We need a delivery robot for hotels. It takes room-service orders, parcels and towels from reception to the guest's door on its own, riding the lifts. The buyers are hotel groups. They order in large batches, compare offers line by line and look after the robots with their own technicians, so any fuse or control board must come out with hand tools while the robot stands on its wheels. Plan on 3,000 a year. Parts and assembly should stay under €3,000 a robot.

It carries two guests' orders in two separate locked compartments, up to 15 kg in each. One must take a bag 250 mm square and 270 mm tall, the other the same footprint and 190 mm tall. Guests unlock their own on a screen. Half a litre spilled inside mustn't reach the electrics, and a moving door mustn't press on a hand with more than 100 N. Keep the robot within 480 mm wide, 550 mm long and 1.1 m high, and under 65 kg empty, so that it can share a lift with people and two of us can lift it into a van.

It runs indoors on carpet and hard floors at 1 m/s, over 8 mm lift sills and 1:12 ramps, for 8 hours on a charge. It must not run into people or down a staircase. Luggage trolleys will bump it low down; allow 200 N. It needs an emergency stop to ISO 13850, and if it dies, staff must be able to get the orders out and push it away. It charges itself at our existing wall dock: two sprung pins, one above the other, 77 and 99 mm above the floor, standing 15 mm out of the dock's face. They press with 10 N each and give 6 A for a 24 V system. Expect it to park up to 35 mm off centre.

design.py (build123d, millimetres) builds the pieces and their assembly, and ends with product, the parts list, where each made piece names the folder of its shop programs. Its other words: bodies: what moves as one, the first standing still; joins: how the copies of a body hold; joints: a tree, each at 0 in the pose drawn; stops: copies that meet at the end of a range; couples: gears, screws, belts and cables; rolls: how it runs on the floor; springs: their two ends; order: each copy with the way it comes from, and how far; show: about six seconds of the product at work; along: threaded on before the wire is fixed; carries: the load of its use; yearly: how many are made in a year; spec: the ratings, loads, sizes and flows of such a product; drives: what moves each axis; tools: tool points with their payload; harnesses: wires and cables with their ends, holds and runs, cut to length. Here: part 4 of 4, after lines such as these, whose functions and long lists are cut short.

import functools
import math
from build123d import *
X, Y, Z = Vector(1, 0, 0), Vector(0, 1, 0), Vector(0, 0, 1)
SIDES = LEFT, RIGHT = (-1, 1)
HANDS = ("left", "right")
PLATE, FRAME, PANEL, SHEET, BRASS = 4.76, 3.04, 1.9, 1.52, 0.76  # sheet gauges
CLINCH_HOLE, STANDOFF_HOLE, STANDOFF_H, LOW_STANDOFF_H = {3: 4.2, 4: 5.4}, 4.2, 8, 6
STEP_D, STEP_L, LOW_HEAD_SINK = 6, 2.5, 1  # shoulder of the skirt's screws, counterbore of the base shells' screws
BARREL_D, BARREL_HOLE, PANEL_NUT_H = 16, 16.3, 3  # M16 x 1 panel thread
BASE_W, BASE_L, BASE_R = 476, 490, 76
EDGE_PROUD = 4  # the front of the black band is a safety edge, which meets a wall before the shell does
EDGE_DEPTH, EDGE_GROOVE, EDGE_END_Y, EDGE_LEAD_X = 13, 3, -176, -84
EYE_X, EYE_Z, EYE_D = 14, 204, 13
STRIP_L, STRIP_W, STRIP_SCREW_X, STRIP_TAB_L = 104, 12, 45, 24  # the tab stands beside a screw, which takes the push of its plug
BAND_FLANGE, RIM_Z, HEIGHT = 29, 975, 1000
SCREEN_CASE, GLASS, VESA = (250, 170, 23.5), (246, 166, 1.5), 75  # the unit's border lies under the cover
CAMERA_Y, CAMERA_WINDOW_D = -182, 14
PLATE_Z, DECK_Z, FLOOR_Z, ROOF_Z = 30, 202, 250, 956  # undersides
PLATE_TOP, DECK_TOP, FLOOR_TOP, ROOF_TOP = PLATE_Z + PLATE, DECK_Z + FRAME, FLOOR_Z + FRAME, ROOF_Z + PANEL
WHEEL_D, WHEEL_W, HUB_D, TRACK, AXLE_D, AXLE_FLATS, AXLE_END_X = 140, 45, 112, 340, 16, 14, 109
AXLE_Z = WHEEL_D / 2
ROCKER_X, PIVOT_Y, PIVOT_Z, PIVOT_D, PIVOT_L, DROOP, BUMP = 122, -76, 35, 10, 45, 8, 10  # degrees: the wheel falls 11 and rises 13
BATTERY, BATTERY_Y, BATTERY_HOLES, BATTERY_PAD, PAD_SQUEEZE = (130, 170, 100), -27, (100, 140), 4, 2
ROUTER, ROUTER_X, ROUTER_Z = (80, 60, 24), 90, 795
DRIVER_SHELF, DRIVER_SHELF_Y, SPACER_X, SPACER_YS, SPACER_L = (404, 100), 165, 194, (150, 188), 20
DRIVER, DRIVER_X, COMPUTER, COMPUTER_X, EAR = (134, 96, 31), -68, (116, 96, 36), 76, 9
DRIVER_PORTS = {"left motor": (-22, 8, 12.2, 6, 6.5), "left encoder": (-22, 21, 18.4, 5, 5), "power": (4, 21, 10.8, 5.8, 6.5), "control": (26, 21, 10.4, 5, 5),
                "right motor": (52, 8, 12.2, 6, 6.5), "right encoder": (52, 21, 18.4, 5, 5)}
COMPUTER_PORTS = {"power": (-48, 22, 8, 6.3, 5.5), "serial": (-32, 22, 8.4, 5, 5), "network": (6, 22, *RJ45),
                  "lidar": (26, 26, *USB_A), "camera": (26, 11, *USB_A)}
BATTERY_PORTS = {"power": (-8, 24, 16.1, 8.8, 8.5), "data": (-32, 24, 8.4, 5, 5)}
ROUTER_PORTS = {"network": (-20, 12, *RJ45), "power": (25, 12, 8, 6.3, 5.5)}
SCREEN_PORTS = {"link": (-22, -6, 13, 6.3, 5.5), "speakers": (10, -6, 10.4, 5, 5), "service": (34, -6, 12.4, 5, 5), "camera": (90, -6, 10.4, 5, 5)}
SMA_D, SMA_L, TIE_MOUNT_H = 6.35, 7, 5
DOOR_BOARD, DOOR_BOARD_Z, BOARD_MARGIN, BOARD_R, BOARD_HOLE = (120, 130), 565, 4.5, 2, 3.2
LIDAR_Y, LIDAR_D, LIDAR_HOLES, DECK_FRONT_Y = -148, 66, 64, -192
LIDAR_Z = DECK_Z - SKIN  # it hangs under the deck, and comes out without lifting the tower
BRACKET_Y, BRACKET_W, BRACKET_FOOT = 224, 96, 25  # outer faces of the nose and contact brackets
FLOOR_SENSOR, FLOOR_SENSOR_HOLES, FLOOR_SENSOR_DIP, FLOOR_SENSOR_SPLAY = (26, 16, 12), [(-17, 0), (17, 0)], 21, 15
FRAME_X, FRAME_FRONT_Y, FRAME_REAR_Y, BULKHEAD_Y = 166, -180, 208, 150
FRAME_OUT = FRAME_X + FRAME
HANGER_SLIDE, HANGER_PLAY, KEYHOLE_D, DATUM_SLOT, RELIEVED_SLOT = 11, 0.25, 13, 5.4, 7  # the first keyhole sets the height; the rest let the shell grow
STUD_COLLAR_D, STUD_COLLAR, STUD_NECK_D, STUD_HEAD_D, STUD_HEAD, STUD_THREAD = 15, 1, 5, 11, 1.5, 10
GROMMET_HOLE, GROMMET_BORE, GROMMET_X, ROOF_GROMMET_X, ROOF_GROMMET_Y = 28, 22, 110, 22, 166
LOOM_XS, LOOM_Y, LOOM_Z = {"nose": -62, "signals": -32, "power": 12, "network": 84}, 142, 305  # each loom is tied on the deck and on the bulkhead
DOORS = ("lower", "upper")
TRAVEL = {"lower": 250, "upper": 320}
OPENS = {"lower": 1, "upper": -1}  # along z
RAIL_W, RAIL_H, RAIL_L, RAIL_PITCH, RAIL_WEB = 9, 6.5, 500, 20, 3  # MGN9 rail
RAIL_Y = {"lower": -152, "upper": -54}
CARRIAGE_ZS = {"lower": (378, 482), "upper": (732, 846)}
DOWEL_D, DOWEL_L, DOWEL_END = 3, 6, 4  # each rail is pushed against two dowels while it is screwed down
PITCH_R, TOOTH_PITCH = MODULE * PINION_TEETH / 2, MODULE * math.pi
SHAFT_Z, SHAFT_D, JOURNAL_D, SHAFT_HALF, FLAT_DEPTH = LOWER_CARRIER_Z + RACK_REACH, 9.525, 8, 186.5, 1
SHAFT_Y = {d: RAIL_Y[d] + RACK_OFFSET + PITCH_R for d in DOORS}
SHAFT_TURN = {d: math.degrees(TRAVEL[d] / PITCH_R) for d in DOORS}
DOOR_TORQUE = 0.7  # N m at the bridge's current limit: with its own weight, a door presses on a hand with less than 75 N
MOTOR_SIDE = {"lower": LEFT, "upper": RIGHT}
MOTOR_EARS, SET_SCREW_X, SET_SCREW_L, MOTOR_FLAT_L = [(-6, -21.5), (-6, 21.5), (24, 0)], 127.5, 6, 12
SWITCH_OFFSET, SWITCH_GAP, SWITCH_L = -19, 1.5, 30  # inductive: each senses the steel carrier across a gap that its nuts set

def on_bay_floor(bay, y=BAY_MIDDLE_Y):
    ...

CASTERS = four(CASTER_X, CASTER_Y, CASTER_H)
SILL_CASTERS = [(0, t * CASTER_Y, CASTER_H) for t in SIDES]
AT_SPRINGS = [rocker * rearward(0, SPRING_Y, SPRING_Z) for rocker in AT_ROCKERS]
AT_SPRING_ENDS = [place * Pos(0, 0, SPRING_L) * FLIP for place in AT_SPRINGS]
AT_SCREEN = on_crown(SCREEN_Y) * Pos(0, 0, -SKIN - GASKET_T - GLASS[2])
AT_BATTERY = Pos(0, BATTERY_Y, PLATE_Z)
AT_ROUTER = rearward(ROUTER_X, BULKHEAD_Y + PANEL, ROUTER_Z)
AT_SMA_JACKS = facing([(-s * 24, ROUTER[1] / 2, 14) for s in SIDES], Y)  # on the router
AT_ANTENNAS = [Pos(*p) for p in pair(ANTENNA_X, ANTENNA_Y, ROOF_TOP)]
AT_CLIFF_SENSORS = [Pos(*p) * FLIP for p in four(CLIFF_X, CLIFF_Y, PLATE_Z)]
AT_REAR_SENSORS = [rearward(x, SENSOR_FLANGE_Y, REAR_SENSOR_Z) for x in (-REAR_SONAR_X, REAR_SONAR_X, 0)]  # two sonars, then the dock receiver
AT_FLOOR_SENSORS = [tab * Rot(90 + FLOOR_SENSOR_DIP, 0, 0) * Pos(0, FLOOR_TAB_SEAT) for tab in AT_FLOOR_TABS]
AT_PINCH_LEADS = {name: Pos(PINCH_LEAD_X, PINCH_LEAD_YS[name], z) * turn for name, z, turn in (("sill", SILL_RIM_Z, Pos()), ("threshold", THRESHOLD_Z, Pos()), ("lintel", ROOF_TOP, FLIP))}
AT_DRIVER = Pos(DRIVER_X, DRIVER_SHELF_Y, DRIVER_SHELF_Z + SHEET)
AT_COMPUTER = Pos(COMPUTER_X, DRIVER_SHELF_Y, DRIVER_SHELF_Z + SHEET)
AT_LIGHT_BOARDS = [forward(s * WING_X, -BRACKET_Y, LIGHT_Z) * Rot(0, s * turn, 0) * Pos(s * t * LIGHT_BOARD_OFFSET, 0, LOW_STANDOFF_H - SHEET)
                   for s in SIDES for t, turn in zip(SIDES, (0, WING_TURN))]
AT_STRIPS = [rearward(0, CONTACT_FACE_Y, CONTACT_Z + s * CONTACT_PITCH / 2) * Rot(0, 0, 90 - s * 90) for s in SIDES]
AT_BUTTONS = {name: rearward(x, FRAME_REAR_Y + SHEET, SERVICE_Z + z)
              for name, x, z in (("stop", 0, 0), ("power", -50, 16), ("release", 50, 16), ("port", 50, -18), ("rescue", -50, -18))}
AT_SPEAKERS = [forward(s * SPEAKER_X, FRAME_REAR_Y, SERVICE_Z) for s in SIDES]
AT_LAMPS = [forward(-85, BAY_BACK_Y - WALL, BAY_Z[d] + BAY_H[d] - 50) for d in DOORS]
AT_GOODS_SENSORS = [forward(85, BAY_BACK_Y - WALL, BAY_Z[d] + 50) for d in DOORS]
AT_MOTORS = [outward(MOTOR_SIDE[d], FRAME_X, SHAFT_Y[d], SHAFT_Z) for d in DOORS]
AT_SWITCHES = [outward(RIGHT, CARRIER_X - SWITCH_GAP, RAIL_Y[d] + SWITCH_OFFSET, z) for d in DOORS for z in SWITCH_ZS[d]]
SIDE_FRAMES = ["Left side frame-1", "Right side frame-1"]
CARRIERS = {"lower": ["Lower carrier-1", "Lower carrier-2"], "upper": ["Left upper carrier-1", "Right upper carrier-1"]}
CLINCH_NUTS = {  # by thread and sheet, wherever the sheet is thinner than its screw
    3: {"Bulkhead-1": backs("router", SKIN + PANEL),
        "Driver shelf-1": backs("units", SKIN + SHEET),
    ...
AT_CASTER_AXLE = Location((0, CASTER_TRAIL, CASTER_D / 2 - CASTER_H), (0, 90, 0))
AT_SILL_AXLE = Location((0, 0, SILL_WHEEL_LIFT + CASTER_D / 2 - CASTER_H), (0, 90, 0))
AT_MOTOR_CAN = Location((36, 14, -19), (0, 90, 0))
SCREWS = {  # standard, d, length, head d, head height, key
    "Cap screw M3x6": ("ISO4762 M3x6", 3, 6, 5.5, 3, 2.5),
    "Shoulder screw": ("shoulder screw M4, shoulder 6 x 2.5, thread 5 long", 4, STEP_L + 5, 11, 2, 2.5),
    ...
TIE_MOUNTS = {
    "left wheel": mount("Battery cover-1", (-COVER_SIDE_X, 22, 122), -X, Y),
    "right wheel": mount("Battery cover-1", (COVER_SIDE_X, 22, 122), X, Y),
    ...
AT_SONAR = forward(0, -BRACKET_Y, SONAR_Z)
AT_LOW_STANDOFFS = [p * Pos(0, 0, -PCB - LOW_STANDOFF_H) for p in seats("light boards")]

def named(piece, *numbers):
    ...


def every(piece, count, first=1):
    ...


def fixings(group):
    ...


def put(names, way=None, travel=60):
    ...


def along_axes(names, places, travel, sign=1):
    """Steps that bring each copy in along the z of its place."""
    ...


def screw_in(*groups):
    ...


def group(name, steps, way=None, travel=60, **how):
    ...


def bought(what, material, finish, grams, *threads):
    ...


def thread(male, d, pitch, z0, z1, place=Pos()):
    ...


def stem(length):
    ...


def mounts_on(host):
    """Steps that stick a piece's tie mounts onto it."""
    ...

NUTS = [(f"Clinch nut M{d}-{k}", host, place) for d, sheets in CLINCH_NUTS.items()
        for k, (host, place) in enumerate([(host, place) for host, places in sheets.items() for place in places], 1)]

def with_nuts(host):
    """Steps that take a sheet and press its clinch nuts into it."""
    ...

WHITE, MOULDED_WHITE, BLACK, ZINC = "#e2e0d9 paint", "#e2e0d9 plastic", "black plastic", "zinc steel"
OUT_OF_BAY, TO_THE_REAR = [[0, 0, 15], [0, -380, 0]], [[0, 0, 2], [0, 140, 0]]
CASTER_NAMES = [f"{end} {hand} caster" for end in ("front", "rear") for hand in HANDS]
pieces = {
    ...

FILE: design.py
    "Stop button": bought("emergency stop button 16 mm, 2 NC, 30 V 3 A", "PA6", "#c0281e plastic", 22, stem(22)),
    "Power button": bought("latching push switch 16 mm, 36 V 2 A", "stainless steel 304", "stainless steel", 16, stem(22)),
    "Release button": bought("momentary push switch 16 mm, 36 V 2 A", "stainless steel 304", "stainless steel", 16, stem(22)),
    "Service port": bought("USB-C panel socket 16 mm with lead", "PA6", BLACK, 10, stem(22)),
    "Rescue socket": bought("DC panel socket 16 mm for a 5.5 x 2.1 plug, 30 V 3 A", "PA6", BLACK, 8, stem(22)),
    "Speaker": bought("boxed speaker 40 mm 4 ohm 3 W", "ABS", BLACK, 35),
    "Panel nut": bought("panel nut M16x1, 19 across flats", "brass", "nickel", 3, thread(False, BARREL_D, 1, 0, PANEL_NUT_H)),
    "Long spacer": bought(f"hexagon spacer M4x{SPACER_L} male-female", "brass", "brass", 7, thread(True, 4, 0.7, 0, -6), thread(False, 4, 0.7, SPACER_L, SPACER_L - 7)),
    "Grommet": bought("rubber grommet for a 28 hole, bore 22", "rubber", "black rubber", 2),
    "Tie mount": bought("adhesive cable tie mount 19 x 19", "PA6", "white plastic", 1),
    **{f"Clinch nut M{d}": {"bought": f"CLINCH M{d}"} for d in CLINCH_NUTS},
    "Standoff": {"bought": f"STANDOFF M3x{STANDOFF_H}"},
    "Low standoff": {"bought": f"STANDOFF M3x{LOW_STANDOFF_H}"},
    "Set screw": {"bought": f"ISO4026 M4x{SET_SCREW_L}"},
    "Switch nut": {"bought": "ISO4035 M8x1"},
    "E-clip": {"bought": "DIN6799 6"},
    "Pivot pin": {"bought": f"ISO2338 {PIVOT_D}x{PIVOT_L}"},
    "Rail dowel": {"bought": f"ISO2338 {DOWEL_D}x{DOWEL_L}"},
    **{name: {"bought": sizes[0]} for name, sizes in SCREWS.items()},
    "Shoulder screw": bought(SCREWS["Shoulder screw"][0], "steel", ZINC, 2.4, thread(True, 4, 0.7, -STEP_L, -STEP_L - 5)),
    "Low head screw": bought(SCREWS["Low head screw"][0], "steel", WHITE, 0.9, thread(True, 4, 0.7, 0, -6)),
    "Keyhole stud": bought(SCREWS["Keyhole stud"][0], "steel", ZINC, 3.5, thread(True, 3.5, -1.3, 0, -STUD_THREAD)),
}

bodies, joints, stops, springs, couples, drives = {"frame": []}, [], [], [], [], []
joins = [
    *[[nut, host, "press"] for nut, host, _ in NUTS],
    *[[name, "Bulkhead-1", "press"] for name in every("Standoff", 12)],
    *[[name, "Nose bracket-1", "press"] for name in every("Low standoff", 8)],
    *[[f"Pivot pin-{k}", f"Pivot fork-{k}", "press"] for k in (1, 2)],
    *[[f"Hub stator-{k}", f"Axle keeper-{k}", "clamp"] for k in (1, 2)],
    *[[f"Rail dowel-{k + 1}", SIDE_FRAMES[k // 2 % 2], "press"] for k in range(8)],
    *[[f"Bush-{k + 1}", f"Axle block-{k // 2 + 1}", "press"] for k in range(4)],
    *[[f"Rail stop-{k + 1}", f"Rail-{k // 2 + 1}", "press"] for k in range(8)],
    *[[f"Bearing outer ring-{k + 1}", SIDE_FRAMES[k % 2], "press"] for k in range(4)],
    # Pads, mats, tapes, sensing edges, collar, gasket and tie mounts stick by their own adhesive backing
    *[[name, "Battery cover-1", "glue"] for name in every("Battery pad", 2)],
    *[[f"Stiffener tape-{k}", host, "glue"] for k, hand in enumerate(HANDS, 1) for host in (f"{hand.title()} side shell-1", f"Stiffener-{k}")],
    ["Sill edge-1", "Sill-1", "glue"], ["Threshold edge-1", "Sill-1", "glue"], ["Lintel edge-1", "Cap band-1", "glue"],
    ["Drip collar-1", "Tower floor-1", "glue"], ["Safety edge-1", "Base plate-1", "glue"],
    *[[f"Tie mount-{k}", host, "glue"] for k, (host, _) in enumerate(TIE_MOUNTS.values(), 1)],
    *[[f"Liner pad-{k}", host, "glue"] for k, host in enumerate(("Bearer-1", "Bearer-1", "Shelf-1"), 1)],
    ["Bay mat-1", "Lower liner-1", "glue"], ["Bay mat-2", "Upper liner-1", "glue"], ["Screen gasket-1", "Screen glass-1", "glue"],
    ["Left diffuser-1", "Base front shell-1", "glue"], ["Right diffuser-1", "Base front shell-1", "glue"],
    ["Camera window-1", "Top cover-1", "glue"], ["Spill tray-1", "Bay mat-1", "rests"], ["Spill tray-2", "Bay mat-2", "rests"],
]

for k, (hand, s) in enumerate(zip(HANDS, SIDES), 1):
    rocker, wheel = f"{hand} suspension", f"{hand} wheel"
    bodies[rocker] = [f"Axle block-{k}", f"Axle keeper-{k}", f"Hub stator-{k}", f"Spring arm-{k}", f"Spring guide-{k + 2}", *every("Bush", 2, 2 * k - 1),
                      *fixings(f"{hand} keeper"), *fixings(f"{hand} arm"), *fixings(f"{hand} guide")]
    bodies[wheel] = [f"Hub rotor-{k}", f"Tyre-{k}"]
    joints += [{"name": rocker, "type": "hinge", "on": "frame", "moves": rocker, "at": [s * ROCKER_X, PIVOT_Y, PIVOT_Z], "axis": list(X), "range": [-DROOP, BUMP], "holds_by": "load"},
               {"name": wheel, "type": "hinge", "on": rocker, "moves": wheel, "at": [s * TRACK / 2, 0, AXLE_Z], "axis": list(X)}]
    stops += [{"joint": rocker, "at": -DROOP, "between": [f"Axle keeper-{k}", f"Rocker buffer-{k}"]},
              {"joint": rocker, "at": BUMP, "between": [f"Spring guide-{k + 2}", f"Rocker buffer-{k + 2}"]}]
    springs.append({"copy": f"Wheel spring-{k}", "from": ["frame", list(AT_SPRINGS[k - 1].position)], "to": [rocker, list(AT_SPRING_ENDS[k - 1].position)]})
    drives.append({"joint": wheel, "by": [f"Hub stator-{k}", f"Hub rotor-{k}"], "rated": 5, "peak": 9, "speed": 818})  # 136 rpm, 1 m/s: the servo driver's limit

for k, (name, place) in enumerate(zip(("front sill wheel", "rear sill wheel"), SILL_CASTERS), 1):
    bodies[name] = [f"Sill wheel-{k}"]
    joints.append({"name": name, "type": "hinge", "on": "frame", "moves": name, "at": list(Vector(place) + AT_SILL_AXLE.position), "axis": list(X)})

for k, (name, place) in enumerate(zip(CASTER_NAMES, CASTERS), 1):
    bodies[name], bodies[f"{name} wheel"] = [f"Caster fork-{k}"], [f"Caster wheel-{k}"]
    joints += [{"name": name, "type": "hinge", "on": "frame", "moves": name, "at": list(place), "axis": list(Z)},
               {"name": f"{name} wheel", "type": "hinge", "on": name, "moves": f"{name} wheel", "at": list(Vector(place) + AT_CASTER_AXLE.position), "axis": list(X)}]

for k, d in enumerate(DOORS, 1):
    door, shaft = f"{d} door", f"{d} shaft"
    carriages, buffers = every("Carriage", 4, 4 * k - 3), every("Rail stop", 2, 4 * k - 3)
    bodies[door] = [f"{d.title()} door-1", *CARRIERS[d], *carriages, *every("Rack", 2, 2 * k - 1), *[nut for nut, host, _ in NUTS if host in CARRIERS[d]],
                    *fixings(f"{d} skin"), *fixings(f"{d} carriages"), *fixings(f"{d} racks")]
    bodies[shaft] = [f"Cross shaft-{k}", f"Motor output-{k}", f"Set screw-{k}", *[name for piece in ("Bearing inner ring", "Pinion", "E-clip") for name in every(piece, 2, 2 * k - 1)]]
    joints += [{"name": door, "type": "slide", "on": "frame", "moves": door, "at": [-FRAME_OUT - RAIL_WEB, RAIL_Y[d], CARRIAGE_ZS[d][0]], "axis": list(Z * OPENS[d]), "range": [0, TRAVEL[d]]},
               {"name": shaft, "type": "hinge", "on": "frame", "moves": shaft, "at": [0, SHAFT_Y[d], SHAFT_Z], "axis": list(X * -OPENS[d]), "range": [0, SHAFT_TURN[d]]}]
    stops += [{"joint": door, "at": at, "between": [carriage, buffer]} for at, carriage, buffer in zip((0, TRAVEL[d])[::OPENS[d]], carriages, buffers)]
    couples.append({"follows": door, "drive": shaft, "ratio": math.radians(PITCH_R), "between": [f"Rack-{2 * k - 1}", f"Pinion-{2 * k - 1}"]})
    drives.append({"joint": shaft, "by": [f"Door motor-{k}", f"Motor output-{k}"], "rated": DOOR_TORQUE, "peak": DOOR_TORQUE, "speed": 480,
                   "brake": True})


def caster_steps(k):
    return [put([f"Caster {part}-{k}" for part in ("plate", "fork", "wheel")], -Z, 100), *screw_in(f"caster {k}")]


def bridge_steps(k, end, plate):
    steps = [put(plate), put(every("Deck post", 2, 2 * k - 1), Z), *screw_in(f"{end} posts"), *caster_steps(2 * k - 1), *caster_steps(2 * k),
             put([f"Sill fork-{k}", f"Sill wheel-{k}"], -Z, 100), *screw_in(f"caster {k + 4}"), *mounts_on(plate)]
    return group(f"{end} bridge", steps, Z, 220)


def wheel_steps(k, hand, side):
    steps = [put(f"Axle block-{k}"), *on_both_sides(every("Bush", 2, 2 * k - 1), 20), put(f"Pivot fork-{k}", -Y, 40), put(f"Pivot pin-{k}", X * -side),
             put([f"Hub stator-{k}", f"Hub rotor-{k}", f"Tyre-{k}"], X * side), put([f"Axle keeper-{k}", f"Spring arm-{k}"], Z), *screw_in(f"{hand} keeper", f"{hand} arm")]
    return group(f"{hand} wheel module", steps, Z, 220)


def spring_steps(k, hand):
    """With its guides inside it, the spring is squeezed by hand and set between its seats."""
    steps = [put(f"Spring guide-{k}"), put(f"Rocker buffer-{k + 2}", Y, 20), put(f"Wheel spring-{k}", Y), put(f"Spring guide-{k + 2}", Y, 30)]
    return [*group(f"{hand} spring", steps, Z), *screw_in(f"{hand} guide")]


def frame_steps(k, hand, side):
    frame, dowels = SIDE_FRAMES[k - 1], every("Rail dowel", 2, 2 * k - 1) + every("Rail dowel", 2, 2 * k + 3)
    return group(f"{hand} frame", [*with_nuts(frame), put(dowels, X * side, 10), *mounts_on(frame)], Z, 100)


def on_both_sides(names, travel):
    """The first half of the copies comes from the left, the rest from the right."""
    half = len(names) // 2
    return [put(names[:half], -X, travel), put(names[half:], X, travel)]


def drive_steps(k, door):
    side = MOTOR_SIDE[door]
    rails = [name for n in (2 * k - 1, 2 * k) for name in (f"Rail-{n}", *every("Carriage", 2, 2 * n - 1))]
    rings = [f"Bearing {ring} ring-{n}" for n in (2 * k - 1, 2 * k) for ring in ("outer", "inner")]
    return [*on_both_sides(rails, 40), *on_both_sides(every("Rail stop", 4, 4 * k - 3), 20), put([f"Door motor-{k}", f"Motor output-{k}"], X * -side),
            put(f"Cross shaft-{k}", X * -side, 420), *on_both_sides(rings, 40), put(f"Set screw-{k}", Z, 12)]


def liner_steps(k, bay):
    steps = [put(f"{bay.title()} liner-1"), put([f"Bay lamp-{k}", f"Goods sensor-{k}"], -Y, 360), put(named("Panel nut", k + 1, k + 3), Y, 30),
             {"put": [f"Bay mat-{k}"], "path": OUT_OF_BAY}]
    return group(f"{bay} bay", steps, -Y, 400)


def door_steps(k, door):
    carriers = [step for hand, carrier in zip(HANDS, CARRIERS[door]) for step in group(f"{hand} {door} carrier", with_nuts(carrier), Y, 80)]
    steps = [put(f"{door.title()} door-1"), *carriers, *screw_in(f"{door} skin")]
    way_out = [[0, 0, 100], [0, -200, 0]] if door == "lower" else [[0, 0, 420]]
    return [*group(f"{door} door leaf", steps, path=way_out), *screw_in(f"{door} carriages"), *on_both_sides(every("Rack", 2, 2 * k - 1), 40), *screw_in(f"{door} racks")]


def side_shell_steps(k, hand, side):
    steps = [put(f"{hand.title()} side shell-1"), put(f"Stiffener tape-{k}", X * -side), put(f"Stiffener-{k}", X * -side), *screw_in(f"{hand} hangers")]
    return group(f"{hand} side", steps, path=[[0, HANGER_SLIDE, 0], [side * 60, 0, 0]])


def pinion_steps(k):
    return [*on_both_sides(every("Pinion", 2, 2 * k - 1), 40), put(every("E-clip", 2, 2 * k - 1), -Z, 14)]


order = [  # on a stand that leaves the underside free
    put("Base plate-1"), put("Skirt-1", Z), *screw_in("skirt"), put("Safety edge-1", -Y, 90), put(every("Cliff sensor", 4), -Z, 30), put(every("Panel nut", 4, 11), Z, 20),
    put(every("Rocker buffer", 2), Z, 20), *wheel_steps(1, "left", LEFT), *wheel_steps(2, "right", RIGHT), *screw_in("forks"),
    put(every("Bridge leg", 4), Z), *screw_in("leg feet"), *mounts_on("Bridge leg-4"),
    *bridge_steps(1, "front", "Caster bridge-1"), *bridge_steps(2, "rear", "Shelf bridge-1"), *screw_in("bridges"),
    *spring_steps(1, "left"), *spring_steps(2, "right"), *screw_in("fixed guides"),
    *group("nose", [*with_nuts("Nose bracket-1"), *along_axes(every("Low standoff", 8), AT_LOW_STANDOFFS, 12, -1), *along_axes(every("Light board", 4), AT_LIGHT_BOARDS, 30), *screw_in("light boards"),
                    put(["Sonar-1", "Depth camera-1"], -Y), put("Panel nut-1", Y, 20), *screw_in("depth camera"), *mounts_on("Nose bracket-1")], Z, 200),
    *group("charging contacts", [put("Contact holder-1"), put(every("Charging strip", 2), Y), *screw_in("strips"), put("Contact bracket-1", -Y), *screw_in("contact holder")], Z, 200),
    *screw_in("brackets"), put(every("Side post", 4), Z, 200), *screw_in("side post feet"),
    *group("battery box", [*with_nuts("Battery cover-1"), put(every("Battery pad", 2), -Z, 150), *mounts_on("Battery cover-1")], Z, 200),
    *screw_in("battery cover"), put(every("Long spacer", 4), Z, 20),
    *group("driver stack", [*with_nuts("Driver shelf-1"), put(["Servo driver-1", "Computer-1"], Z), *screw_in("units")], path=TO_THE_REAR),
    *screw_in("driver shelf"),
    *group("deck", [*with_nuts("Deck-1"), put(every("Neck post", 4), Z), put(["Lidar-1", *every("Deck beam", 2)], -Z), *screw_in("neck feet", "lidar"),
                    put([*every("Rear sonar", 2), "Dock receiver-1"], Y, 20), put(every("Panel nut", 3, 15), -Y, 20), *mounts_on("Deck-1")], Z),
    *screw_in("post tops", "side post tops", "nose top"), put("Base lid-1", Z), *screw_in("lid"),
    *group("tower floor", [*with_nuts("Tower floor-1"), *along_axes(every("Floor sensor", 2), AT_FLOOR_SENSORS, 20), *screw_in("floor sensors"), put(["Sill-1", "Bearer-1"], Z),
                           *screw_in("sill", "bearer"), put([*named("Liner pad", 1, 2), "Sill edge-1", "Threshold edge-1", "Drip collar-1"], Z), *mounts_on("Bearer-1")], Z),
    *frame_steps(1, "left", LEFT), *frame_steps(2, "right", RIGHT),
    *screw_in("neck tops", "frame feet"),
    *drive_steps(1, "lower"), *drive_steps(2, "upper"), *screw_in("rails", "door motors"),
    *[step for k in range(1, 5) for step in (put(f"End switch-{k}", -X, 40), *on_both_sides(every("Switch nut", 2, 2 * k - 1), 30))],
    *group("shelf", [*with_nuts("Shelf-1"), put("Fascia-1", -Y), *screw_in("fascia"), put("Liner pad-3", Z), *mounts_on("Shelf-1")], Z, 450),
    *screw_in("shelf"),
    *group("bulkhead", [*with_nuts("Bulkhead-1"), put(every("Standoff", 12), -Y, 12), put(every("Grommet", 2), Y, 10),
                        put(["Power board-1", "Motion board-1", "Door board-1", "Router-1"], Y), *screw_in("boards", "router"), *mounts_on("Bulkhead-1")], Z, 720),
    *screw_in("bulkhead"), *liner_steps(1, "lower"), *liner_steps(2, "upper"), *screw_in("liners"),
    {"put": every("Spill tray", 2), "path": OUT_OF_BAY},
    *door_steps(1, "lower"), *pinion_steps(1), *door_steps(2, "upper"), *pinion_steps(2),
    *group("roof", [*with_nuts("Roof-1"), put(every("Grommet", 2, 3), Z, 10), put(every("Antenna", 2), Z, 20), put(every("Panel nut", 2, 18), -Z, 20), *mounts_on("Roof-1")], Z),
    *group("cap band", [put("Cap band-1"), put("Lintel edge-1", -Z, 20)], Z), *screw_in("roof"), put("Top camera-1", Z), *screw_in("camera"),
    *group("service panel", [*with_nuts("Service panel-1"), put(["Stop button-1", "Power button-1", "Release button-1", "Service port-1", "Rescue socket-1"], Y), put(every("Panel nut", 5, 6), -Y, 30),
                             put(every("Speaker", 2), -Y), *screw_in("speakers")], Y),
    *screw_in("service panel"),
    *group("top", [put("Top cover-1"), put("Camera window-1", -Plane(AT_SCREEN).z_dir, 30),
                   *group("screen", [put(["Screen case-1", "Screen glass-1"]), put("Screen gasket-1", Z), put("Screen bracket-1", -Z), *screw_in("screen")], -Z),
                   *screw_in("screen bracket")], Z),
    *screw_in("top cover"),
    *side_shell_steps(1, "left", LEFT), *side_shell_steps(2, "right", RIGHT),
    put("Rear shell-1", Y, 80), *screw_in("rear shell"),
    *group("base front", [put("Base front shell-1"), put(["Left diffuser-1", "Right diffuser-1"], -Y, 80)], -Y, 260),
    put("Base rear shell-1", Y, 260), *screw_in("base shells"),
    *group("battery", [put("Battery-1"), put("Battery hatch-1", -Z), *screw_in("battery")], -Z, 120), *screw_in("hatch"),
    put("Plug cover-1", -Z, 20), *screw_in("plug cover"),
]

# ================================================================ wiring
def board_end(board, ref):
    return {"board": board, "ref": ref}


def lead(copy, at, out, by="lead"):
    return {"on": copy, "by": by, "at": list(at), "out": list(out)}


def rear_lead(copy, place, depth, by="lead"):
    return lead(copy, (place * Pos(0, 0, -depth)).position, -Plane(place).z_dir, by)


def stem_plug(copy, place, depth, pins):
    return {**rear_lead(copy, place, depth, f"JST PH {pins}"), "row": list(Plane(place).x_dir)}


def port(unit, name, by):
    place, table, y = {"Servo driver": (AT_DRIVER, DRIVER_PORTS, -DRIVER[1] / 2), "Computer": (AT_COMPUTER, COMPUTER_PORTS, -COMPUTER[1] / 2),
                       "Router": (AT_ROUTER, ROUTER_PORTS, -ROUTER[1] / 2), "Screen case": (AT_SCREEN, SCREEN_PORTS, SCREEN_CASE[1] / 2),
                       "Battery": (AT_BATTERY, BATTERY_PORTS, BATTERY[1] / 2)}[unit]
    plane, (x, z, *_) = Plane(place), table[name]
    return {**lead(f"{unit}-1", plane.from_local_coords((x, y, z)), plane.y_dir * math.copysign(1, y), by), "row": list(plane.x_dir)}


def ties(bundle, *names):
    """Cable ties on the named mounts, round a bundle of that diameter."""
    return {name: {"tie": f"Tie mount-{list(TIE_MOUNTS).index(name) + 1}", "at": list((TIE_MOUNTS[name][1] * Pos(0, 0, TIE_MOUNT_H + bundle / 2)).position),
                   "along": list(Plane(TIE_MOUNTS[name][1]).x_dir)} for name in names}


def later(step, items):
    """Ends that are plugged, or ties that are closed, only after a later step."""
    return {name: {**item, "after": step} for name, item in items.items()}


def neck_ties(bundle, loom):
    return {**later("@deck", ties(bundle, f"deck {loom}")), **later(TOWER_WIRED, ties(bundle, f"tower {loom}"))}


def through_neck(loom):
    """A loom's way from the deck, up through the tower floor's window, to the bulkhead."""
    x = LOOM_XS[loom]
    return [f"deck {loom}", 132, [x, 182, 236], [x, 174, 272], f"tower {loom}"]


def wires(a, b, size, amps, nets, first=1, other=1):
    """nets: "net:colour" for each pin in turn, from pin first of a and pin other of b."""
    return [[net, f"{a}.{first + k}", f"{b}.{other + k}", f"{size} {colour}", amps] for k, (net, colour) in enumerate(word.split(":") for word in nets.split())]


def covered(cover, *via):
    return {"via": list(via), "cover": cover}


def harness(name, after, ends, runs, conductors=(), holds=None, cable=None):
    cables = {"cables": [{"kind": cable[0], "d": cable[1], "from": "a", "to": "b", "amps": cable[2]}]} if cable else {}
    return {"name": name, "after": after, "ends": ends, "holds": holds or {}, "runs": runs, **cables, **({"wires": list(conductors)} if conductors else {})}


def inline(mate, out):
    """One half of the plug pair behind the nose, by which a worn safety edge is changed."""
    return {"by": "JST SM 2", "mates": mate, "at": [-40, -208, 86], "out": list(out), "row": list(Z)}


def sill_plug(edge, mate, out):
    """One half of a plug pair inside the sill; it passes the slot under its sensing edge."""
    at = AT_PINCH_LEADS[edge].position + Vector(-28, 10, -12)
    return {"by": "PicoBlade 2", "mates": mate, "at": list(at), "out": list(out), "row": list(Y), "keyed": "both pairs are wired alike"}


def cliff_ends(*numbers):
    return {f"cliff{k}": {**stem_plug(f"Cliff sensor-{k}", AT_CLIFF_SENSORS[k - 1], 16, 3), "keyed": "labelled left and right"} for k in numbers}


def cliff_wires(plug, k, first):
    return wires(plug, f"cliff{k}", "AWG26", 0.03, f"+5V:red CLIFF{k}:green GND:black", first)


def wheel_harness(k, hand, s, way, lengths):
    """The sleeve lies in a slack loop between the axle and the battery cover; the phases stay sleeved past the cover's edge."""
    tie = f"{hand} wheel"
    ends = {"hub": lead(f"Hub stator-{k}", (s * AXLE_END_X, 0, AXLE_Z), X * -s), "phases": port("Servo driver", f"{hand} motor", "MR30"), "encoder": port("Servo driver", f"{hand} encoder", "JST PH 8")}
    runs = [covered("sleeve", "hub", 150, [s * 88, -15, 72], [s * 85, -45, 95], [s * 78, -20, 122], tie),
            *[covered(cover, tie, length, *[[x, y, z] for x, y in way], end) for end, cover, z, length in zip(("phases", "encoder"), ("sleeve", "twisted"), (127, 142), lengths)]]
    conductors = [*wires("hub", "phases", "AWG18 silicone", 6.5, " ".join(f"{phase}{k}:{colour}" for phase, colour in zip("UVW", ("yellow", "green", "blue")))),
                  *wires("hub", "encoder", "AWG28 flex", 0.05, f"ENC_5V{k}:red ENC_0V{k}:black A{k}:white B{k}:grey HU{k}:yellow HV{k}:green HW{k}:blue NTC{k}:brown", 4)]
    return harness(f"{hand.title()} wheel", BASE_WIRED, ends, runs, conductors, ties(7, tie))


def antenna_harness(k, hand, *way):
    jack = AT_ROUTER * AT_SMA_JACKS[k - 1] * Pos(0, 0, SMA_L)
    ends = {"a": rear_lead(f"Antenna-{k}", AT_ANTENNAS[k - 1], 12), "b": lead("Router-1", jack.position, Z, "SMA")}
    return harness(f"{hand.title()} antenna", "@roof", ends, [["a", *way, "b"]], holds=ties(2.8, *[step for step in way if isinstance(step, str)]), cable=("RG316 coax", 2.8, 0.1))


POWER, MOTION, DOOR = (functools.partial(board_end, f"{name} board-1") for name in ("Power", "Motion", "Door"))
BASE_WIRED, TOWER_WIRED, BAYS_WIRED, TOP_WIRED = "@driver stack", "@bulkhead", "@upper bay", "@service panel"
CAN, TWELVE_VOLTS = "CANH:yellow CANL:green", "+12V:orange GND:black"

# Rails
#   VBAT     battery, 25.2 V, fuse 15 A; the strips feed 6 A in behind that fuse, through 8 A and blocking diodes, so the dock also wakes a robot whose pack is off
#   KEY      VBAT, time-lag fuse 1.5 A: the power button
#   STANDBY  KEY, or 24 V at the rescue socket (fuse 2 A), by diodes: the release button
#   +24V     main relay K1, held by the power button (ON); K1 and K2 bear 800 A as they close on the capacitors behind them
#   VMOT     stop relay K2, 16 A: the servo driver and both hub motors, 12 A
#   VTOWER   fuse 3 A, by the trunk: the door board and the stop button
#   STOP1    VTOWER through the stop button's first contact: the coil of K2, and VDOOR
#   STOP2    VTOWER through its second contact: the servo driver's stop input, which brakes and holds the wheels, and the motion board
#   HOLD     pulses from the motion board: after a stop they keep K2 in only while the robot slows down, or stands still on a slope; a steady level drops it
#   RELEASE  STANDBY while the release button is held: it frees the wheels and opens the doors, with the stop pressed or the robot switched off
#   VCONTROL VTOWER or RELEASE, by diodes: the door board's 12 V converter
#   VSCREEN  door board, 12 V, fuse 2 A: touchscreen 0.9 A
#   AUX12    door board, fuse 0.5 A: lamps, end switches, 5 V (goods sensors), 3.3 V
#   VDOOR    STOP1 or RELEASE, by diodes: both door bridges, 0.85 A each, one at a time
#   +12V     power board, behind a time-lag fuse 3 A: computer 1 A, router 0.25 A; as AUX12, fuse 0.5 A: light boards 0.2 A
#   +5V      power board; as AUX5, fuse 1 A: motion board, sonars, floor and cliff sensors and dock receiver
# Loads
#   hub motors and encoders: servo driver, by the wheel harnesses     door motors and encoders: door board J2, J3, by their leads
#   floor sensors: CAN, motion board J7, by the sill harness          sill and threshold edges: door board J11; lintel edge: J12
#   lidar, depth camera: computer, by USB                             sonar, safety edge, front cliff sensors, lights: motion board J4, by the nose harness
#   rear cliff sensors: motion board J5, by the signal loom           rear sonars, dock receiver: motion board J6
#   battery gauge and temperature: CAN, motion board J8               dock contact: DOCK, from the power board to the motion board
#   end switches: door board J4                                       lamps, goods sensors: door board J5 to J8
#   buttons and rescue socket: door board J10                         speakers, service port, top camera: touchscreen
harnesses = [
    harness("Power loom", "@battery box",
            {"pack": {**port("Battery", "power", "XT60"), "after": "@battery"},
             **{f"strip{k}": lead(f"Charging strip-{k}", (place * Pos(STRIP_SCREW_X, STRIP_W / 2 + 2 * BRASS, BRASS - STRIP_TAB_L)).position, -Y, "spade 6.3") for k, place in enumerate(AT_STRIPS, 1)},
             **later(BASE_WIRED, {"driver": port("Servo driver", "power", "XT30"), "computer": port("Computer", "power", "JST XH 2")}),
             **later(TOWER_WIRED, {ref: POWER(ref) for ref in ("J1", "J2", "J3", "J5")})},
            [["pack", 95, [-8, 90, 70], [-8, 70, 90], "battery", 145, [-6, 74, 168], [4, 112, 208], "deck power"],
             ["strip1", 52, "minus", 125, [36, 100, 72], [18, 72, 92], "charge"], ["strip2", 85, [-28, 172, 108], "plus", 95, [8, 98, 98], [15, 74, 98], "charge"],
             ["charge", 145, [16, 74, 168], [14, 112, 208], "deck power"],
             ["driver", 150, [-58, 86, 165], [-20, 98, 198], [6, 128, 214], "deck power"], covered("twisted", "computer", 110, [28, 97, 162], [22, 112, 200], "deck power"),
             covered("braid", *through_neck("power")),
             ["tower power", 100, [10, 186, 330], [8, 204, 352], "J1"], ["tower power", 125, [30, 176, 334], [70, 200, 352], "J2"],
             ["tower power", 100, [-4, 176, 338], [-10, 192, 362], "J3"], covered("twisted", "tower power", 120, [-16, 172, 340], [-22, 186, 376], "J5")],
            [*wires("pack", "J1", "AWG14 silicone", 15, "GND:black VBAT:red"), *wires("J2", "driver", "AWG16 silicone", 12, "GND:black VMOT:red"),
             *wires("J3", "strip2", "AWG18", 6, "CHARGE:red"), *wires("J3", "strip1", "AWG18", 6, "GND:black", 2), *wires("J5", "computer", "AWG22", 1, TWELVE_VOLTS)],
            {**ties(6, "battery"), **ties(2.2, "plus", "minus"), **ties(3.6, "charge"), **neck_ties(9, "power")}),
    harness("Signal loom", "@battery box",  # each group stays twisted inside the braid
            {"pack": {**port("Battery", "data", "JST PH 3"), "after": "@battery"}, **cliff_ends(3, 4),
             **later(BASE_WIRED, {"driver": port("Servo driver", "control", "JST PH 4"), "computer": port("Computer", "serial", "JST PH 3")}),
             **later(TOWER_WIRED, {ref: MOTION(ref) for ref in ("J2", "J3", "J5", "J8")})},
            [covered("twisted", "pack", 105, [-32, 84, 62], [-32, 72, 86], "battery data", 150, [-32, 72, 168], [-32, 108, 210], "deck signals"),
             covered("twisted", "cliff3", 195, [-62, 214, 80], [-10, 206, 98], [36, 192, 110], "cliffs"), covered("twisted", "cliff4", 135, [64, 216, 85], [54, 200, 109], "cliffs"),
             covered("sleeve", "cliffs", 85, [42, 102, 106], [42, 74, 104], "cliffs up"),  # over the bridge's edge
             covered("twisted", "cliffs up", 165, [36, 70, 160], [-12, 106, 186], [-28, 132, 212], "deck signals"),
             covered("twisted", "driver", 110, [-42, 99, 162], [-38, 116, 202], "deck signals"), covered("twisted", "computer", 150, [40, 101, 162], [-14, 116, 184], [-30, 134, 211], "deck signals"),
             covered("braid", *through_neck("signals")),
             *[covered("twisted", "tower signals", length, point, ref)
               for ref, length, point in (("J2", 120, [-28, 192, 372]), ("J3", 120, [-70, 194, 350]), ("J5", 90, [-44, 182, 352]), ("J8", 105, [-35, 185, 362]))]],
            [*wires("pack", "J8", "AWG26", 0.05, f"{CAN} GND:black"), *wires("J2", "driver", "AWG26", 0.05, f"{CAN} STOP2:white GND:black"),
             *wires("J3", "computer", "AWG26", 0.01, "TX>RX:white RX>TX:blue GND:black"), *cliff_wires("J5", 3, 1), *cliff_wires("J5", 4, 4)],
            {**ties(2.5, "battery data"), **ties(3.5, "cliffs", "cliffs up"), **neck_ties(6, "signals")}),
    wheel_harness(1, "left", LEFT, [(-90, 62)], (95, 105)),
    wheel_harness(2, "right", RIGHT, [(80, 70), (42, 90), (6, 88)], (155, 165)),
    harness("Board link", TOWER_WIRED, {end: {**plug, "keyed": "wired pin to pin, so it works either way round"} for end, plug in (("a", POWER("J7")), ("b", MOTION("J1")))},
            [["a", 55, [-22, 190, 420], "b"]], wires("a", "b", "AWG24", 0.5, f"AUX12>+12V:orange AUX5>+5V:red GND:black STOP2:white {CAN} DOCK:blue HOLD:violet")),
    harness("Nose", BASE_WIRED, {"a": {**MOTION("J4"), "after": TOWER_WIRED}, "sonar": stem_plug("Sonar-1", AT_SONAR, 10, 4), **cliff_ends(1, 2),
                                 **{f"light{k}": board_end(f"Light board-{k}", "J1") for k in range(1, 5)},
                                 "edge": inline("Safety edge.a", X)},
            [covered("braid", "front 2", 140, "front 1", 145, [-52, 72, 156], [-62, 84, 192], [-62, 122, 212], *through_neck("nose"), 95, [-63, 174, 336], [-66, 190, 358], "a"),
             ["front 2", 140, [-25, -165, 148], "sonar"], ["front 2", 148, [-40, -185, 156], "lights 1"], ["front 2", 195, [-10, -160, 140], [35, -205, 158], "lights 2"],
             *[run for k, s in enumerate(SIDES, 1) for run in ([f"lights {k}", 97, [s * 130, -203, 172], f"light{2 * k - 1}"], [f"lights {k}", 142, [s * 158, -192, 166], f"light{2 * k}"])],
             ["front 2", 160, [-30, -170, 143], [-4, -208, 135], "nose"], *[["nose", 110, [s * 20, -214, 82], [s * 58, -217, 70], f"cliff{k}"] for k, s in enumerate(SIDES, 1)],
             ["nose", 40, [-6, -213, 90], "edge"]],
            [*wires("a", "sonar", "AWG26", 0.02, "+5V:red TRIG:white ECHO:blue GND:black"),
             *[w for k, hand in enumerate("LLRR", 1) for w in wires("a", f"light{k}", "AWG26", 0.05, f"+12V:orange LIGHT_{hand}>GND:grey", 3 + 2 * k)],
             *wires("a", "edge", "AWG26", 0.01, "EDGE:brown GND:black", 13), *cliff_wires("a", 1, 15), *cliff_wires("a", 2, 18)],
            {**neck_ties(6, "nose"), **ties(6, "front 1", "front 2"), **ties(3.5, "nose"), **ties(3, "lights 1", "lights 2")}),
    harness("Safety edge", BASE_WIRED, {"a": inline("Nose.edge", -X), "b": lead("Safety edge-1", (EDGE_LEAD_X, EDGE_DEPTH + EDGE_GROOVE - EDGE_PROUD - BASE_L / 2, PLATE_TOP + 5), Y)},
            [["a", 75, [-74, -216, 80], [EDGE_LEAD_X, -221, 52], "b"]], wires("a", "b", "AWG26", 0.01, "EDGE:brown GND:black")),

    harness("Rear sensors", "@deck", {"a": {**MOTION("J6"), "after": TOWER_WIRED}, "dock": stem_plug("Dock receiver-1", AT_REAR_SENSORS[2], 10, 3),
                                      **{f"sonar{k}": stem_plug(f"Rear sonar-{k}", AT_REAR_SENSORS[k - 1], 10, 4) for k in (1, 2)}},
            [covered("twisted", "sonar2", 70, [92, 200, 182], [72, 212, 181], "rear 2", 125, [18, 200, 170], [-30, 208, 163], "rear 1"),
             covered("twisted", "dock", 85, [-12, 198, 178], [-40, 210, 166], "rear 1"), covered("twisted", "sonar1", 85, [-88, 198, 178], [-60, 210, 166], "rear 1"),
             covered("braid", "rear 1", 150, [-56, 200, 202], [-78, 192, 250], "rear 3", 140, [-100, 178, 350], [-106, 192, 395], "a")],
            [*[w for k in (1, 2) for w in wires("a", f"sonar{k}", "AWG26", 0.02, f"+5V:red TRIG:white ECHO{k}:blue GND:black", 4 * k - 3)],
             *wires("a", "dock", "AWG26", 0.01, "+5V:red BEACON:yellow GND:black", 9)], {**ties(5, "rear 1"), **ties(3, "rear 2"), **later(TOWER_WIRED, ties(5, "rear 3"))}),
    harness("Network", BASE_WIRED, {"a": port("Computer", "network", "RJ45"),
                                    **later(TOWER_WIRED, {"b": port("Router", "network", "RJ45"), "supply": POWER("J6"), "router": port("Router", "power", "JST XH 2")})},
            [["a", 145, [82, 68, 168], [84, 98, 206], *through_neck("network"), 130, [104, 166, 334], [140, 162, 362], "router 1"], covered("twisted", "supply", 70, [128, 184, 374], "router 1"),
             ["router 1", 143, "router 2", 143, "router 3"], ["router 3", 82, "b"], covered("twisted", "router 3", 135, [116, 178, 708], [70, 168, 735], "router")],
            wires("supply", "router", "AWG22", 0.25, TWELVE_VOLTS), {**neck_ties(3.8, "network"), **later(TOWER_WIRED, ties(5.5, "router 1", "router 2", "router 3"))}, ("Cat6 slim patch cable", 3.8, 0.1)),
    harness("Depth camera", BASE_WIRED, {"a": lead("Depth camera-1", (0, -BRACKET_Y, EYE_Z - 3), Y), "b": port("Computer", "camera", "USB-A")},
            [["a", 150, [10, -198, 192], [58, -165, 190], "depth 1", 108, "depth 2", 135, [84, 42, 169], [100, 68, 139], "b"]], holds=ties(3.5, "depth 1", "depth 2"), cable=("USB cable", 3.5, 0.4)),
    harness("Lidar", "@deck", {"a": lead("Lidar-1", (14, LIDAR_Y - 8, LIDAR_Z), -Z), "b": port("Computer", "lidar", "USB-A")},
            [["a", 155, [32, -152, 174], [85, -125, 184], "lidar 1", 82, "lidar 2", 115, [102, 55, 157], "b"]], holds=ties(3.5, "lidar 1", "lidar 2"), cable=("USB cable", 3.5, 0.4)),
    harness("Trunk", TOWER_WIRED, {"a": POWER("J4"), "b": DOOR("J1")},  # the CAN pair is twisted inside the braid
            [covered("braid", "a", 140, [14, 204, 440], [-14, 204, 494], "b")],
            wires("a", "b", "AWG22", 1.4, "VTOWER:red VTOWER:red KEY:brown STOP1:white CANH:yellow GND:black GND:black ON:blue STOP2:grey CANL:green")),
    harness("Sill", TOWER_WIRED, {"a": DOOR("J11"), "b": MOTION("J7"), **{name: sill_plug(name, f"{name.title()} edge.a", -X) for name in ("sill", "threshold")},
                                  **{f"floor{k}": lead(f"Floor sensor-{k}", (place * Pos(-FLOOR_SENSOR[0] / 2, 4, 8)).position, -Plane(place).x_dir) for k, place in enumerate(AT_FLOOR_SENSORS, 1)}},
            [covered("twisted", "sill", 118, [-155, -204, 263], [-155, -165, 266], "sill 1"), covered("twisted", "threshold", 105, [-155, -194, 263], [-155, -165, 266], "sill 1"),
             covered("twisted", "floor1", 50, [-96, -184, 262], "floor 2"), covered("twisted", "floor2", 75, [32, -192, 261], "floor 1", 118, "floor 2"),
             covered("twisted", "floor 2", 85, [-148, -156, 266], "sill 1", 98, "sill 2", 93, "sill 3", 132, [-138, 115, 264], [-122, 151, 258], [-118, 163, 268], "sill 4", 90, [-122, 164, 325], "sill 5"),
             covered("twisted", "sill 5", 75, [-132, 182, 386], "b"), covered("twisted", "sill 5", 111, "sill 6", 145, [-128, 172, 508], [-70, 186, 526], "a")],
            [*wires("a", "sill", "AWG26", 0.01, "PINCH1:brown GND:black"), *wires("a", "threshold", "AWG26", 0.01, "PINCH1:brown GND:black", 3),
             *[w for k in (1, 2) for w in wires("b", f"floor{k}", "AWG26", 0.07, f"+5V:red GND:black {CAN}", 4 * k - 3)]],
            {**ties(2.8, "floor 1"), **ties(4, "floor 2"), **ties(5, *[f"sill {k}" for k in range(1, 6)]), **ties(2.8, "sill 6")}),
    *[harness(f"{name.title()} edge", "@tower floor", {"a": {**sill_plug(name, f"Sill.{name}", X), "after": TOWER_WIRED}, "b": rear_lead(f"{name.title()} edge-1", AT_PINCH_LEADS[name], 0)},
              [["a", 35, "b"]], wires("a", "b", "AWG26", 0.01, "PINCH1:brown GND:black")) for name in ("sill", "threshold")],
    *[harness(f"{door.title()} door motor", TOWER_WIRED, {"a": lead(f"Door motor-{k}", (AT_MOTORS[k - 1] * AT_MOTOR_CAN * Pos(0, 0, 54)).position, Y), "b": DOOR(f"J{k + 1}")},
              [covered("sleeve", "a", *way, [s * GROMMET_X, BULKHEAD_Y, DOOR_BOARD_Z - 4], [s * 95, 182, 554], [s * 66, 190, 550], "b")],
              wires("a", "b", "AWG24", 0.85, f"M{k}_A:red M{k}_B:white +3V3:blue GND:black ENC{k}_A:yellow ENC{k}_B:green"), ties(5, *way[1:2]))
      for k, door, s, way in ((1, "lower", LEFT, (65, "motor", 230)), (2, "upper", RIGHT, (195,)))],
    harness("End switches", TOWER_WIRED, {"a": DOOR("J4"), **{f"s{k}": rear_lead(f"End switch-{k}", place, SWITCH_L) for k, place in enumerate(AT_SWITCHES, 1)}},
            [*[[end, length, [112, -165, 595], "switches 1"] for end, length in (("s1", 130), ("s2", 110))], ["switches 1", 108, "switches 2"],
             *[[end, length, [112, -62, 612], "switches 2"] for end, length in (("s3", 110), ("s4", 95))],
             covered("braid", "switches 2", 88, "switches 3", 205, [108, 115, 590], [GROMMET_X, BULKHEAD_Y, DOOR_BOARD_Z + 4], [95, 182, 576], [66, 190, 579], "a")],
            [w for k in range(1, 5) for w in wires("a", f"s{k}", "AWG26", 0.02, f"AUX12:brown END{k}:black GND:blue", 3 * k - 2)], {**ties(3.5, "switches 1"), **ties(5, "switches 2", "switches 3")}),
    *[harness(f"{door.title()} lamp", BAYS_WIRED, {"a": DOOR(f"J{k + 4}"), "b": rear_lead(f"Bay lamp-{k}", AT_LAMPS[k - 1], 18)}, [covered("twisted", "a", *way, "b")],
              wires("a", "b", "AWG26", 0.05, f"AUX12:orange LAMP{k}:grey"), ties(2.5, *held))
      for k, door, way, held in ((1, "lower", (90, [-64, 184, 488]), ()), (2, "upper", (85, [-52, 180, 636], "lamp 1", 143, "lamp 2", 100, [-80, 174, 885]), ("lamp 1", "lamp 2")))],
    *[harness(f"{door.title()} goods sensor", BAYS_WIRED, {"a": DOOR(f"J{k + 6}"), "b": rear_lead(f"Goods sensor-{k}", AT_GOODS_SENSORS[k - 1], 18)}, [covered("twisted", "a", *way, "b")],
              wires("a", "b", "AWG26", 0.03, f"+5V:red GOODS{k}:white GND:black"), ties(2.5, *held))
      for k, door, way, held in ((1, "lower", (95, [70, 182, 500], "sensor", 150, [92, 174, 444], [88, 178, 356]), ("sensor",)), (2, "upper", (110, [52, 184, 635], [76, 178, 674]), ()))],
    harness("Screen link", TOP_WIRED, {"a": DOOR("J9"), "b": port("Screen case", "link", "JST XH 4")},
            [covered("twisted", "a", 80, [-22, 186, 638], "link 1", 123, "link 2", 123, "link 3", 100, [-ROOF_GROMMET_X, ROOF_GROMMET_Y, ROOF_Z], [-22, 150, 974], "link 4", 110, [-46, 98, 972], "b")],
            wires("a", "b", "AWG24", 0.9, f"VSCREEN:orange GND:black {CAN}"), ties(4, "link 1", "link 2", "link 3", "link 4")),
    harness("Lintel switch", TOP_WIRED, {"a": {**DOOR("J12"), "fitted_in_place": True}, "b": rear_lead("Lintel edge-1", AT_PINCH_LEADS["lintel"], 0)},
            [{**covered("twisted", "b", 104, [-107, -233, 966], [-135, -190, 965], [-150, -165, 963], "lintel 1"), "dressed": True},  # laid flat under the top cover
             covered("twisted", "lintel 1", 108, "lintel 2", 103, "lintel 3", 135, [-135, 112, 963], "lintel 4",
                     135, [-40, 142, 968], [-28, 168, 966], [-28, 170, 950], [-42, 162, 938], "lintel 5", 123, "lintel 6", 103, "lintel 7", 125, [-48, 190, 660], [-54, 192, 612], "a")],
            wires("a", "b", "AWG26", 0.01, "PINCH2:brown GND:black"), ties(2.2, *[f"lintel {k}" for k in range(1, 8)])),
    antenna_harness(1, "left", 100, [-98, 182, 922], [-72, 195, 942], "coax 1", 93, "coax 2", 140, [76, 190, 934], [70, 170, 890]),
    antenna_harness(2, "right", 108, [116, 168, 900]),
    harness("Buttons", TOP_WIRED, {"a": DOOR("J10"), "rescue": rear_lead("Rescue socket-1", AT_BUTTONS["rescue"], 22, "solder"),
                                   **{name: rear_lead(f"{name.title()} button-1", AT_BUTTONS[name], 22, "solder") for name in ("power", "stop", "release")}},
            [covered("braid", "a", 85, [22, 188, 638], "buttons 1", 123, "buttons 2"),
             *[["buttons 2", length, [x, 168, z], name] for name, length, x, z in (("power", 135, -38, 876), ("stop", 95, 8, 856), ("release", 110, 42, 874), ("rescue", 115, -36, 842))]],
            [*wires("a", "power", "AWG24", 0.02, "KEY:brown ON:blue"), *wires("a", "stop", "AWG24", 0.9, "VTOWER:red STOP1:white VTOWER:red STOP2:grey", 3),
             *wires("a", "release", "AWG24", 1.4, "STANDBY:orange RELEASE:violet", 7), *wires("a", "rescue", "AWG24", 1.4, "RESCUE:yellow GND:black", 9)], ties(6, "buttons 1", "buttons 2")),
    harness("Speakers and port", TOP_WIRED, {"a": port("Screen case", "speakers", "JST PH 4"), "b": port("Screen case", "service", "JST PH 5"), "usb": rear_lead("Service port-1", AT_BUTTONS["port"], 22),
                                             **{f"speaker{k}": lead(f"Speaker-{k}", (place * Pos(0, 0, 16)).position, -Y) for k, place in enumerate(AT_SPEAKERS, 1)}},
            [covered("twisted", "speaker1", 165, [-95, 176, 884], [0, 166, 902], "audio 1"), covered("twisted", "speaker2", 125, [95, 176, 884], [40, 164, 900], "audio 1"),
             covered("twisted", "usb", 95, [42, 168, 862], "audio 1"), covered("braid", "audio 1", 100, [ROOF_GROMMET_X, ROOF_GROMMET_Y, ROOF_Z], [22, 150, 974], "audio 2"),
             covered("twisted", "audio 2", 110, [-4, 100, 970], "a"), covered("twisted", "audio 2", 110, [62, 108, 970], [48, 84, 976], "b")],
            [*wires("a", "speaker1", "AWG26", 0.8, "LEFT_P:red LEFT_N:black"), *wires("a", "speaker2", "AWG26", 0.8, "RIGHT_P:red RIGHT_N:black", 3),
             *wires("b", "usb", "AWG26", 0.5, "VBUS:red DM:white DP:green GND:black SHIELD:grey")], ties(4.5, "audio 1", "audio 2")),
    harness("Top camera", TOP_WIRED, {"a": lead("Top camera-1", (0, CAMERA_Y + 13, ROOF_TOP + 2), Y), "b": port("Screen case", "camera", "JST PH 4")},
            [covered("twisted", "a", 85, [18, -154, 963], "camera 1", 135, [136, -142, 965], "camera 2", 113, "camera 3", 140, [144, 75, 972], [108, 92, 980], "b")],
            wires("a", "b", "AWG28", 0.2, "VBUS:red DM:white DP:green GND:black"), ties(2.5, "camera 1", "camera 2", "camera 3")),
]

product = {
    "name": "Hotel delivery robot",
    "yearly": 3000,
    "pieces": pieces, "bodies": bodies, "joins": joins, "joints": joints, "stops": stops, "springs": springs, "couples": couples, "drives": drives,
    "rolls": {"along": [0, -1, 0], "wheels": [*[[f"{hand} wheel", f"Tyre-{k}"] for k, hand in enumerate(HANDS, 1)],
                                              *[[f"{name} wheel", f"Caster wheel-{k}"] for k, name in enumerate(CASTER_NAMES, 1)]]},
    "tools": [{"on": f"{d.title()} liner-1", "at": list(on_bay_floor(d).position), "payload_kg": 15} for d in DOORS],
    "carries": [{"on": [f"{d.title()} liner-1"], "newtons": 150} for d in DOORS],
    "harnesses": harnesses,
    "order": order,
    "show": [{"move": {"roll": 600}, "seconds": 1.5},
             *[{"move": {f"{d} shaft": turn}, "seconds": 2.5} for d in DOORS[::-1] for turn in (SHAFT_TURN[d], 0)],
             {"move": {"roll": 540, **{name: 180 for name in CASTER_NAMES}}, "seconds": 0.5}, {"move": {"roll": 0}, "seconds": 1.2}],
    "spec": {"size": [BASE_W, BASE_L + EDGE_PROUD, HEIGHT],
             "grams": 50000,
             "volts": 25.2, "watts": 75, "run_hours": 8,
             "work": [{"drive": f"{d} shaft", "by": "motor", "out": f"{d} door", "travel": TRAVEL[d], "newtons": 15, "rated": 1000 * DOOR_TORQUE} for d in DOORS]},
}
